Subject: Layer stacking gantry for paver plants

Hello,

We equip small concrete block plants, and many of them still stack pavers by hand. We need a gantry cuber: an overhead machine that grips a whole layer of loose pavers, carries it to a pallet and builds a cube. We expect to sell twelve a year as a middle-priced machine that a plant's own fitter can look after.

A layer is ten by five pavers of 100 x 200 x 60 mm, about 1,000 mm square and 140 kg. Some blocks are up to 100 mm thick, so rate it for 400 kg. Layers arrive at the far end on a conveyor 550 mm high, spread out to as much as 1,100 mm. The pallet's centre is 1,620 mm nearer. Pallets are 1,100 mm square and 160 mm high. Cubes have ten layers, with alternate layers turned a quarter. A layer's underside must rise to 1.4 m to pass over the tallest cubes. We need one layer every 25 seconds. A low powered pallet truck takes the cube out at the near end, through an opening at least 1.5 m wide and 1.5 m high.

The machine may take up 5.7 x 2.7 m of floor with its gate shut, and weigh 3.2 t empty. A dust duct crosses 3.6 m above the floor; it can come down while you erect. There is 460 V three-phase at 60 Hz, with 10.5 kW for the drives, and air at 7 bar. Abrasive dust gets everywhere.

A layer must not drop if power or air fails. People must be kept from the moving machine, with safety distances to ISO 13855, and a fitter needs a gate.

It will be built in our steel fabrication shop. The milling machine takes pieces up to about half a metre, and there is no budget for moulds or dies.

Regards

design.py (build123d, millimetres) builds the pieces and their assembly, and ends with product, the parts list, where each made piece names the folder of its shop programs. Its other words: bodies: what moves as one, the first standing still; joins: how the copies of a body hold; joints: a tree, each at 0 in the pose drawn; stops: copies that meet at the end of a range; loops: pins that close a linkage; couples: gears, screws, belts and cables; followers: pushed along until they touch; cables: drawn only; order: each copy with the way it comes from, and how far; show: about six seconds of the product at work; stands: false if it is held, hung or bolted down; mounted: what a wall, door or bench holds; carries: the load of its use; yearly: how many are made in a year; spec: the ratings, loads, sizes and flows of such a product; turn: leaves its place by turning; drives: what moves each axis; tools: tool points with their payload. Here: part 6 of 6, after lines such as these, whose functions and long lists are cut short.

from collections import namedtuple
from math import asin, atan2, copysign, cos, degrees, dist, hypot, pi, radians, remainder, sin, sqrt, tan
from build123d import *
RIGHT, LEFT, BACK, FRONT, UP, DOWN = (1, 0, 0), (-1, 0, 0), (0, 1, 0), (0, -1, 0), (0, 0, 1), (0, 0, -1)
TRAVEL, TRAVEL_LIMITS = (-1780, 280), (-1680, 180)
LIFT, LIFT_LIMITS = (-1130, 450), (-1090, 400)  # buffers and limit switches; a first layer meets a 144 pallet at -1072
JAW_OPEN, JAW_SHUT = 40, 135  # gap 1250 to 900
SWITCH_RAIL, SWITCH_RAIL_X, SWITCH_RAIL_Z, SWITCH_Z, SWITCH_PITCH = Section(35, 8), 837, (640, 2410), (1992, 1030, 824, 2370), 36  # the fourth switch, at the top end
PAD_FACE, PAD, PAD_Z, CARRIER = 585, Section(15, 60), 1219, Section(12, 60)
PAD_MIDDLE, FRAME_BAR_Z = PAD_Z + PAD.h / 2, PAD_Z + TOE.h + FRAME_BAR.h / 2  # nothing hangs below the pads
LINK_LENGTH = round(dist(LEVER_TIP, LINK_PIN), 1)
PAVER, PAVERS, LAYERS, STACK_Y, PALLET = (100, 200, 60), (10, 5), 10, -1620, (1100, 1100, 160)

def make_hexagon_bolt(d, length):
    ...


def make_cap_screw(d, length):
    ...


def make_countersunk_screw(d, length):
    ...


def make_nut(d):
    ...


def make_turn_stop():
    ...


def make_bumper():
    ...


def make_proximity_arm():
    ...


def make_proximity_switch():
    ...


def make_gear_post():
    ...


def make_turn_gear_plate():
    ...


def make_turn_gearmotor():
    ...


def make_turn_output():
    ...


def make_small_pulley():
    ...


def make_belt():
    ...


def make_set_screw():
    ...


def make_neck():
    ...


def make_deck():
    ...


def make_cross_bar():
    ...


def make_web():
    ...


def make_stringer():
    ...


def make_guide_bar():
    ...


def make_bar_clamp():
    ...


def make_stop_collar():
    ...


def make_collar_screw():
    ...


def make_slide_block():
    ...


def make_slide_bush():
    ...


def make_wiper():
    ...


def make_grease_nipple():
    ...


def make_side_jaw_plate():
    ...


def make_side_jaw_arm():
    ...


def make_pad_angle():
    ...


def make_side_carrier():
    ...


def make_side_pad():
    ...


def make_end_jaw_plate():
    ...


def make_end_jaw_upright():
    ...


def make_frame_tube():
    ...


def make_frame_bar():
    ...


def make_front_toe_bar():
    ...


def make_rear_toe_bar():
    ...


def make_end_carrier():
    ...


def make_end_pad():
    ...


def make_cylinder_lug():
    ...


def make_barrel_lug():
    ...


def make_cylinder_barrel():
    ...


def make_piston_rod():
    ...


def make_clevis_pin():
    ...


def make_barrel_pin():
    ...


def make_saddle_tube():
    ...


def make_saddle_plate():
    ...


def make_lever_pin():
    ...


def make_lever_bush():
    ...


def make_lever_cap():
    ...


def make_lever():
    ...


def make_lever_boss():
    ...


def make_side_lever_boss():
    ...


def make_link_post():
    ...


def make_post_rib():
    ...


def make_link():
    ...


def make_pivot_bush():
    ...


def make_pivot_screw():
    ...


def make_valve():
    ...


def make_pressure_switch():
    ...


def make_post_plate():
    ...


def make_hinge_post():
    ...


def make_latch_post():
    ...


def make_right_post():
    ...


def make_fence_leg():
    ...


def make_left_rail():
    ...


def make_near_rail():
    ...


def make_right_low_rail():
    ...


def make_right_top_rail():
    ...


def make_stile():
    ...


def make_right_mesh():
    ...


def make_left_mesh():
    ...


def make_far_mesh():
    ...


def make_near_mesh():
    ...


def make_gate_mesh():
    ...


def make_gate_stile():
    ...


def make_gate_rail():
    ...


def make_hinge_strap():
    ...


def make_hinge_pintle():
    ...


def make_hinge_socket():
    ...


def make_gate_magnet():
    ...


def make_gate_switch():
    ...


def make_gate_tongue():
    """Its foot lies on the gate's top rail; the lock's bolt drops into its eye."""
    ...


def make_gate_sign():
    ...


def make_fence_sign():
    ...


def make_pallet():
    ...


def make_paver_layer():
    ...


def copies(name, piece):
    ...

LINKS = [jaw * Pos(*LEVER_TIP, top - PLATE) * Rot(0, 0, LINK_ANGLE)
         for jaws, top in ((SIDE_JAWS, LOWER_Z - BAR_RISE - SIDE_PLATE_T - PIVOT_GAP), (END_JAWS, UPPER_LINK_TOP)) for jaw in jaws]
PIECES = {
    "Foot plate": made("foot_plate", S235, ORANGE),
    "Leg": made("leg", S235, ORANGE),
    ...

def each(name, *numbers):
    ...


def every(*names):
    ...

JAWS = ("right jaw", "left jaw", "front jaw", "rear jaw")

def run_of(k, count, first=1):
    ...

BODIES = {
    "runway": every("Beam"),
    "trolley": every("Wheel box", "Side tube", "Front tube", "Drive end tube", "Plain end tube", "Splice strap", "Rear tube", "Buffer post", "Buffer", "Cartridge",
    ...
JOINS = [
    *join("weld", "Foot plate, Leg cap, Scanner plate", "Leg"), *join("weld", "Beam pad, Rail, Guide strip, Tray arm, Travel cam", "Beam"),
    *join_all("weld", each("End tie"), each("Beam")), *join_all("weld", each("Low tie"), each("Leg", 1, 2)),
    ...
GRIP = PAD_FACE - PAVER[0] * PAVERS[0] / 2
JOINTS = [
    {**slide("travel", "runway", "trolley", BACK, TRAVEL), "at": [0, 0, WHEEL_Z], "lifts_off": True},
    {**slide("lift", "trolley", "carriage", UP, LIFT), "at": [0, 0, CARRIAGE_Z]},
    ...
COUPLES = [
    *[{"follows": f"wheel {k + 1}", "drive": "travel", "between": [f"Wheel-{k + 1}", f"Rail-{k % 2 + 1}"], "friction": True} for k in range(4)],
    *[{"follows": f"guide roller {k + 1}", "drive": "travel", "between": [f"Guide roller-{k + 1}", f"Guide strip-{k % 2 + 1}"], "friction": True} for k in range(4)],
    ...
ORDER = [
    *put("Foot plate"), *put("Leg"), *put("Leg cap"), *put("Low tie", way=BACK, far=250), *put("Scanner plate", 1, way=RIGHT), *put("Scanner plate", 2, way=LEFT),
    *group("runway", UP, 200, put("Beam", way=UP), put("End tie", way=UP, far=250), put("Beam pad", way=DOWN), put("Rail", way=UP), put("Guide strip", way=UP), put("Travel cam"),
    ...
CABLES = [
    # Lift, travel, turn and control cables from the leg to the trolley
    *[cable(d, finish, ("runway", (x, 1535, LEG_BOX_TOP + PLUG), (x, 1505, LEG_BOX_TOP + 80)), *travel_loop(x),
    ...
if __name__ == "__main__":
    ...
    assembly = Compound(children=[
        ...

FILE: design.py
        *copies("Turn stop", make_turn_stop()),  # Turn stop
        *copies("Bumper", make_bumper()),  # Bumper
        *copies("Proximity arm", make_proximity_arm()),  # Proximity arm
        *copies("Proximity switch", make_proximity_switch()),  # Proximity switch
        *copies("Gear post", make_gear_post()),  # Gear post
        *copies("Turn gear plate", make_turn_gear_plate()),  # Turn gear plate
        *copies("Post screw", make_cap_screw(10, 25)),  # Post screw
        *copies("Turn gearmotor", make_turn_gearmotor()),  # Turn gearmotor
        *copies("Turn output", make_turn_output()),  # Turn output
        *copies("Small pulley", make_small_pulley()),  # Small pulley
        *copies("Belt", make_belt()),  # Belt
        *copies("Set screw", make_set_screw()),  # Set screw
        *copies("Neck", make_neck()),  # Neck
        *copies("Spindle screw", make_cap_screw(12, 70)),  # Spindle screw
        *copies("Neck bolt", make_hexagon_bolt(16, 40)),  # Neck bolt
        *copies("Deck", make_deck()),  # Deck
        *copies("Cross bar", make_cross_bar()),  # Cross bar
        *copies("Web", make_web()),  # Web
        *copies("Stringer", make_stringer()),  # Stringer
        *copies("Guide bar", make_guide_bar()),  # Guide bar
        *copies("Bar clamp", make_bar_clamp()),  # Bar clamp
        *copies("Bar clamp screw", make_cap_screw(8, 60)),  # Bar clamp screw
        *copies("Stop collar", make_stop_collar()),  # Stop collar
        *copies("Collar screw", make_collar_screw()),  # Collar screw
        *copies("Slide block", make_slide_block()),  # Slide block
        *copies("Slide bush", make_slide_bush()),  # Slide bush
        *copies("Wiper", make_wiper()),  # Wiper
        *copies("Grease nipple", make_grease_nipple()),  # Grease nipple
        *copies("Slide screw", make_cap_screw(8, 50)),  # Slide screw
        *copies("Side jaw plate", make_side_jaw_plate()),  # Side jaw plate
        *copies("Side jaw arm", make_side_jaw_arm()),  # Side jaw arm
        *copies("Pad angle", make_pad_angle()),  # Pad angle
        *copies("Side carrier", make_side_carrier()),  # Side carrier
        *copies("Side pad", make_side_pad()),  # Side pad
        *copies("Side pad bolt", make_hexagon_bolt(10, 20)),  # Side pad bolt
        *copies("End jaw plate", make_end_jaw_plate()),  # End jaw plate
        *copies("End jaw upright", make_end_jaw_upright()),  # End jaw upright
        *copies("Frame tube", make_frame_tube()),  # Frame tube
        *copies("Frame bar", make_frame_bar()),  # Frame bar
        *copies("Front toe bar", make_front_toe_bar()),  # Front toe bar
        *copies("Rear toe bar", make_rear_toe_bar()),  # Rear toe bar
        *copies("End carrier", make_end_carrier()),  # End carrier
        *copies("End pad", make_end_pad()),  # End pad
        *copies("End pad screw", make_countersunk_screw(10, 30)),  # End pad screw
        *copies("Cylinder lug", make_cylinder_lug()),  # Cylinder lug
        *copies("Barrel lug", make_barrel_lug()),  # Barrel lug
        *copies("Cylinder barrel", make_cylinder_barrel()),  # Cylinder barrel
        *copies("Piston rod", make_piston_rod()),  # Piston rod
        *copies("Clevis pin", make_clevis_pin()),  # Clevis pin
        *copies("Clevis nut", make_nut(24)),  # Clevis nut
        *copies("Barrel pin", make_barrel_pin()),  # Barrel pin
        *copies("Saddle tube", make_saddle_tube()),  # Saddle tube
        *copies("Saddle plate", make_saddle_plate()),  # Saddle plate
        *copies("Lever pin", make_lever_pin()),  # Lever pin
        *copies("Lever", make_lever()),  # Lever
        *copies("Lever bush", make_lever_bush()),  # Lever bush
        *copies("Lever cap", make_lever_cap()),  # Lever cap
        *copies("Lever screw", make_countersunk_screw(12, 30)),  # Lever screw
        *copies("Side lever boss", make_side_lever_boss()),  # Side lever boss
        *copies("Lever boss", make_lever_boss()),  # Lever boss
        *copies("Link post", make_link_post()),  # Link post
        *copies("Post rib", make_post_rib()),  # Post rib
        *copies("Link", make_link()),  # Link
        *copies("Pivot bush", make_pivot_bush()),  # Pivot bush
        *copies("Pivot screw", make_pivot_screw()),  # Pivot screw
        *copies("Valve", make_valve()),  # Valve
        *copies("Pressure switch", make_pressure_switch()),  # Pressure switch
        *copies("Post plate", make_post_plate()),  # Post plate
        *copies("Hinge post", make_hinge_post()),  # Hinge post
        *copies("Latch post", make_latch_post()),  # Latch post
        *copies("Right post", make_right_post()),  # Right post
        *copies("Fence leg", make_fence_leg()),  # Fence leg
        *copies("Left rail", make_left_rail()),  # Left rail
        *copies("Near rail", make_near_rail()),  # Near rail
        *copies("Right low rail", make_right_low_rail()),  # Right low rail
        *copies("Right top rail", make_right_top_rail()),  # Right top rail
        *copies("Stile", make_stile()),  # Stile
        *copies("Right mesh", make_right_mesh()),  # Right mesh
        *copies("Left mesh", make_left_mesh()),  # Left mesh
        *copies("Far mesh", make_far_mesh()),  # Far mesh
        *copies("Near mesh", make_near_mesh()),  # Near mesh
        *copies("Gate mesh", make_gate_mesh()),  # Gate mesh
        *copies("Gate stile", make_gate_stile()),  # Gate stile
        *copies("Gate rail", make_gate_rail()),  # Gate rail
        *copies("Hinge strap", make_hinge_strap()),  # Hinge strap
        *copies("Hinge pintle", make_hinge_pintle()),  # Hinge pintle
        *copies("Hinge socket", make_hinge_socket()),  # Hinge socket
        *copies("Gate magnet", make_gate_magnet()),  # Gate magnet
        *copies("Gate switch", make_gate_switch()),  # Gate switch
        *copies("Gate tongue", make_gate_tongue()),  # Gate tongue
        *copies("Gate sign", make_gate_sign()),  # Gate sign
        *copies("Fence sign", make_fence_sign()),  # Fence sign
        *copies("Pallet", make_pallet()),  # Pallet
        *copies("Paver layer", make_paver_layer()),  # Paver layer
    ])

PICK = PALLET[2] + (LAYERS - 1) * PAVER[2] + 3 - PAD_Z
product = {
    "name": "Twin-mast gantry cuber for concrete pavers",
    "yearly": 12,
    "pieces": PIECES,
    "bodies": BODIES,
    "joins": JOINS,
    "joints": JOINTS,
    "couples": COUPLES,
    "loops": [{"between": [f"link {k + 1}", JAWS[k]], "at": list((LINKS[k] * Pos(LINK_LENGTH, 0, 0)).position), "axis": list(UP)} for k in range(4)],
    "followers": [{"joint": f"plunger {k}", "between": [f"Switch plunger-{k}", cam], "toward": -1} for k, cam in enumerate(each("Switch cam") * len(SWITCH_Z) + each("Travel cam"), 1)],
    "stops": [
        {"joint": "travel", "at": TRAVEL[1], "between": ["Buffer-1", "Striker strap-1"]},
        {"joint": "travel", "at": TRAVEL[0], "between": ["Buffer-3", "Near striker-1"]},
        {"joint": "lift", "at": LIFT[0], "between": ["Stop arm-1", "Lift buffer-1"]},
        {"joint": "lift", "at": LIFT[1], "between": ["Stop arm-1", "Lift buffer-2"]},
        {"joint": "side jaws", "at": -JAW_OPEN, "between": ["Slide block-1", "Web-1"]},
        {"joint": "side jaws", "at": JAW_SHUT, "between": ["Slide block-3", "Stop collar-1"]},
        {"joint": "end jaws", "at": -JAW_OPEN, "between": ["Slide block-9", "Bar clamp-8"]},
        {"joint": "end jaws", "at": JAW_SHUT, "between": ["Slide block-11", "Bar clamp-8"]},
        {"joint": "gate", "at": 0, "between": ["Gate stile-2", "Gate magnet-1"]},
    ],
    "drives": [
        # 12 N m x 23 x 0.9 on wheels of radius 100; the ramps are 0.5 m/s2, within their grip on a dusty rail
        {"joint": "travel", "by": ["Travel gearmotor-1", "Travel output-1"], "rated": 2400, "peak": 3600, "speed": 800, "brake": True},
        # 41 N m x 32 x 0.9 on sprockets of radius 69
        {"joint": "lift", "by": ["Lift gearmotor-1", "Lift output-1"], "rated": 17000, "peak": 25000, "speed": 390, "brake": True},
        # 4.1 N m x 50 x 0.65 x 3 gives 400; the belt sets the rated figure
        {"joint": "turn", "by": ["Turn gearmotor-1", "Turn output-1"], "rated": 240, "peak": 400, "speed": 70, "brake": True},
        # 11470 mm2 on the rod side, at 7 and 8 bar; after the slides' friction 6800 and 6200 N reach the pads
        {"joint": "side jaws", "by": ["Cylinder barrel-1", "Piston rod-1"], "rated": 8000, "peak": 9100, "speed": 100},
        {"joint": "end jaws", "by": ["Cylinder barrel-2", "Piston rod-2"], "rated": 8000, "peak": 9100, "speed": 100},
    ],
    "tools": [{"on": "Deck-1", "at": [0, 0, PAD_MIDDLE], "payload_kg": 400}],
    "carries": [{"on": every("Side carrier", "End carrier"), "newtons": 3920}],
    "cables": CABLES,
    "order": ORDER,
    "show": [
        {"move": {"travel": STACK_Y}, "seconds": 2.2},
        {"move": {"lift": PICK}, "seconds": 1.4},
        {"move": {"side jaws": GRIP, "end jaws": GRIP}, "seconds": 1.9},  # with 1 s until the pressure switches report the grip
        {"move": {"lift": PICK + 300, "layer.slide": 300}, "seconds": 0.9},
        {"move": {"turn": -90, "layer.turn": -90}, "seconds": 1.5},
        {"move": {"lift": PICK, "layer.slide": 0}, "seconds": 0.9},
        {"move": {"side jaws": 0, "end jaws": 0}, "seconds": 0.9},
        {"move": {"lift": 0}, "seconds": 1.4},
        {"move": {"travel": 0}, "seconds": 2.2},
    ],
    "stands": False,
    # Foot plates, post plates and receiver are anchored; the pallet only stands on the floor
    "mounted": every("Foot plate", "Air receiver", "Pallet") + each("Post plate", *run_of(0, 4)),
    "spec": {"grams": 2850000, "volts": 460, "watts": 10500},
}
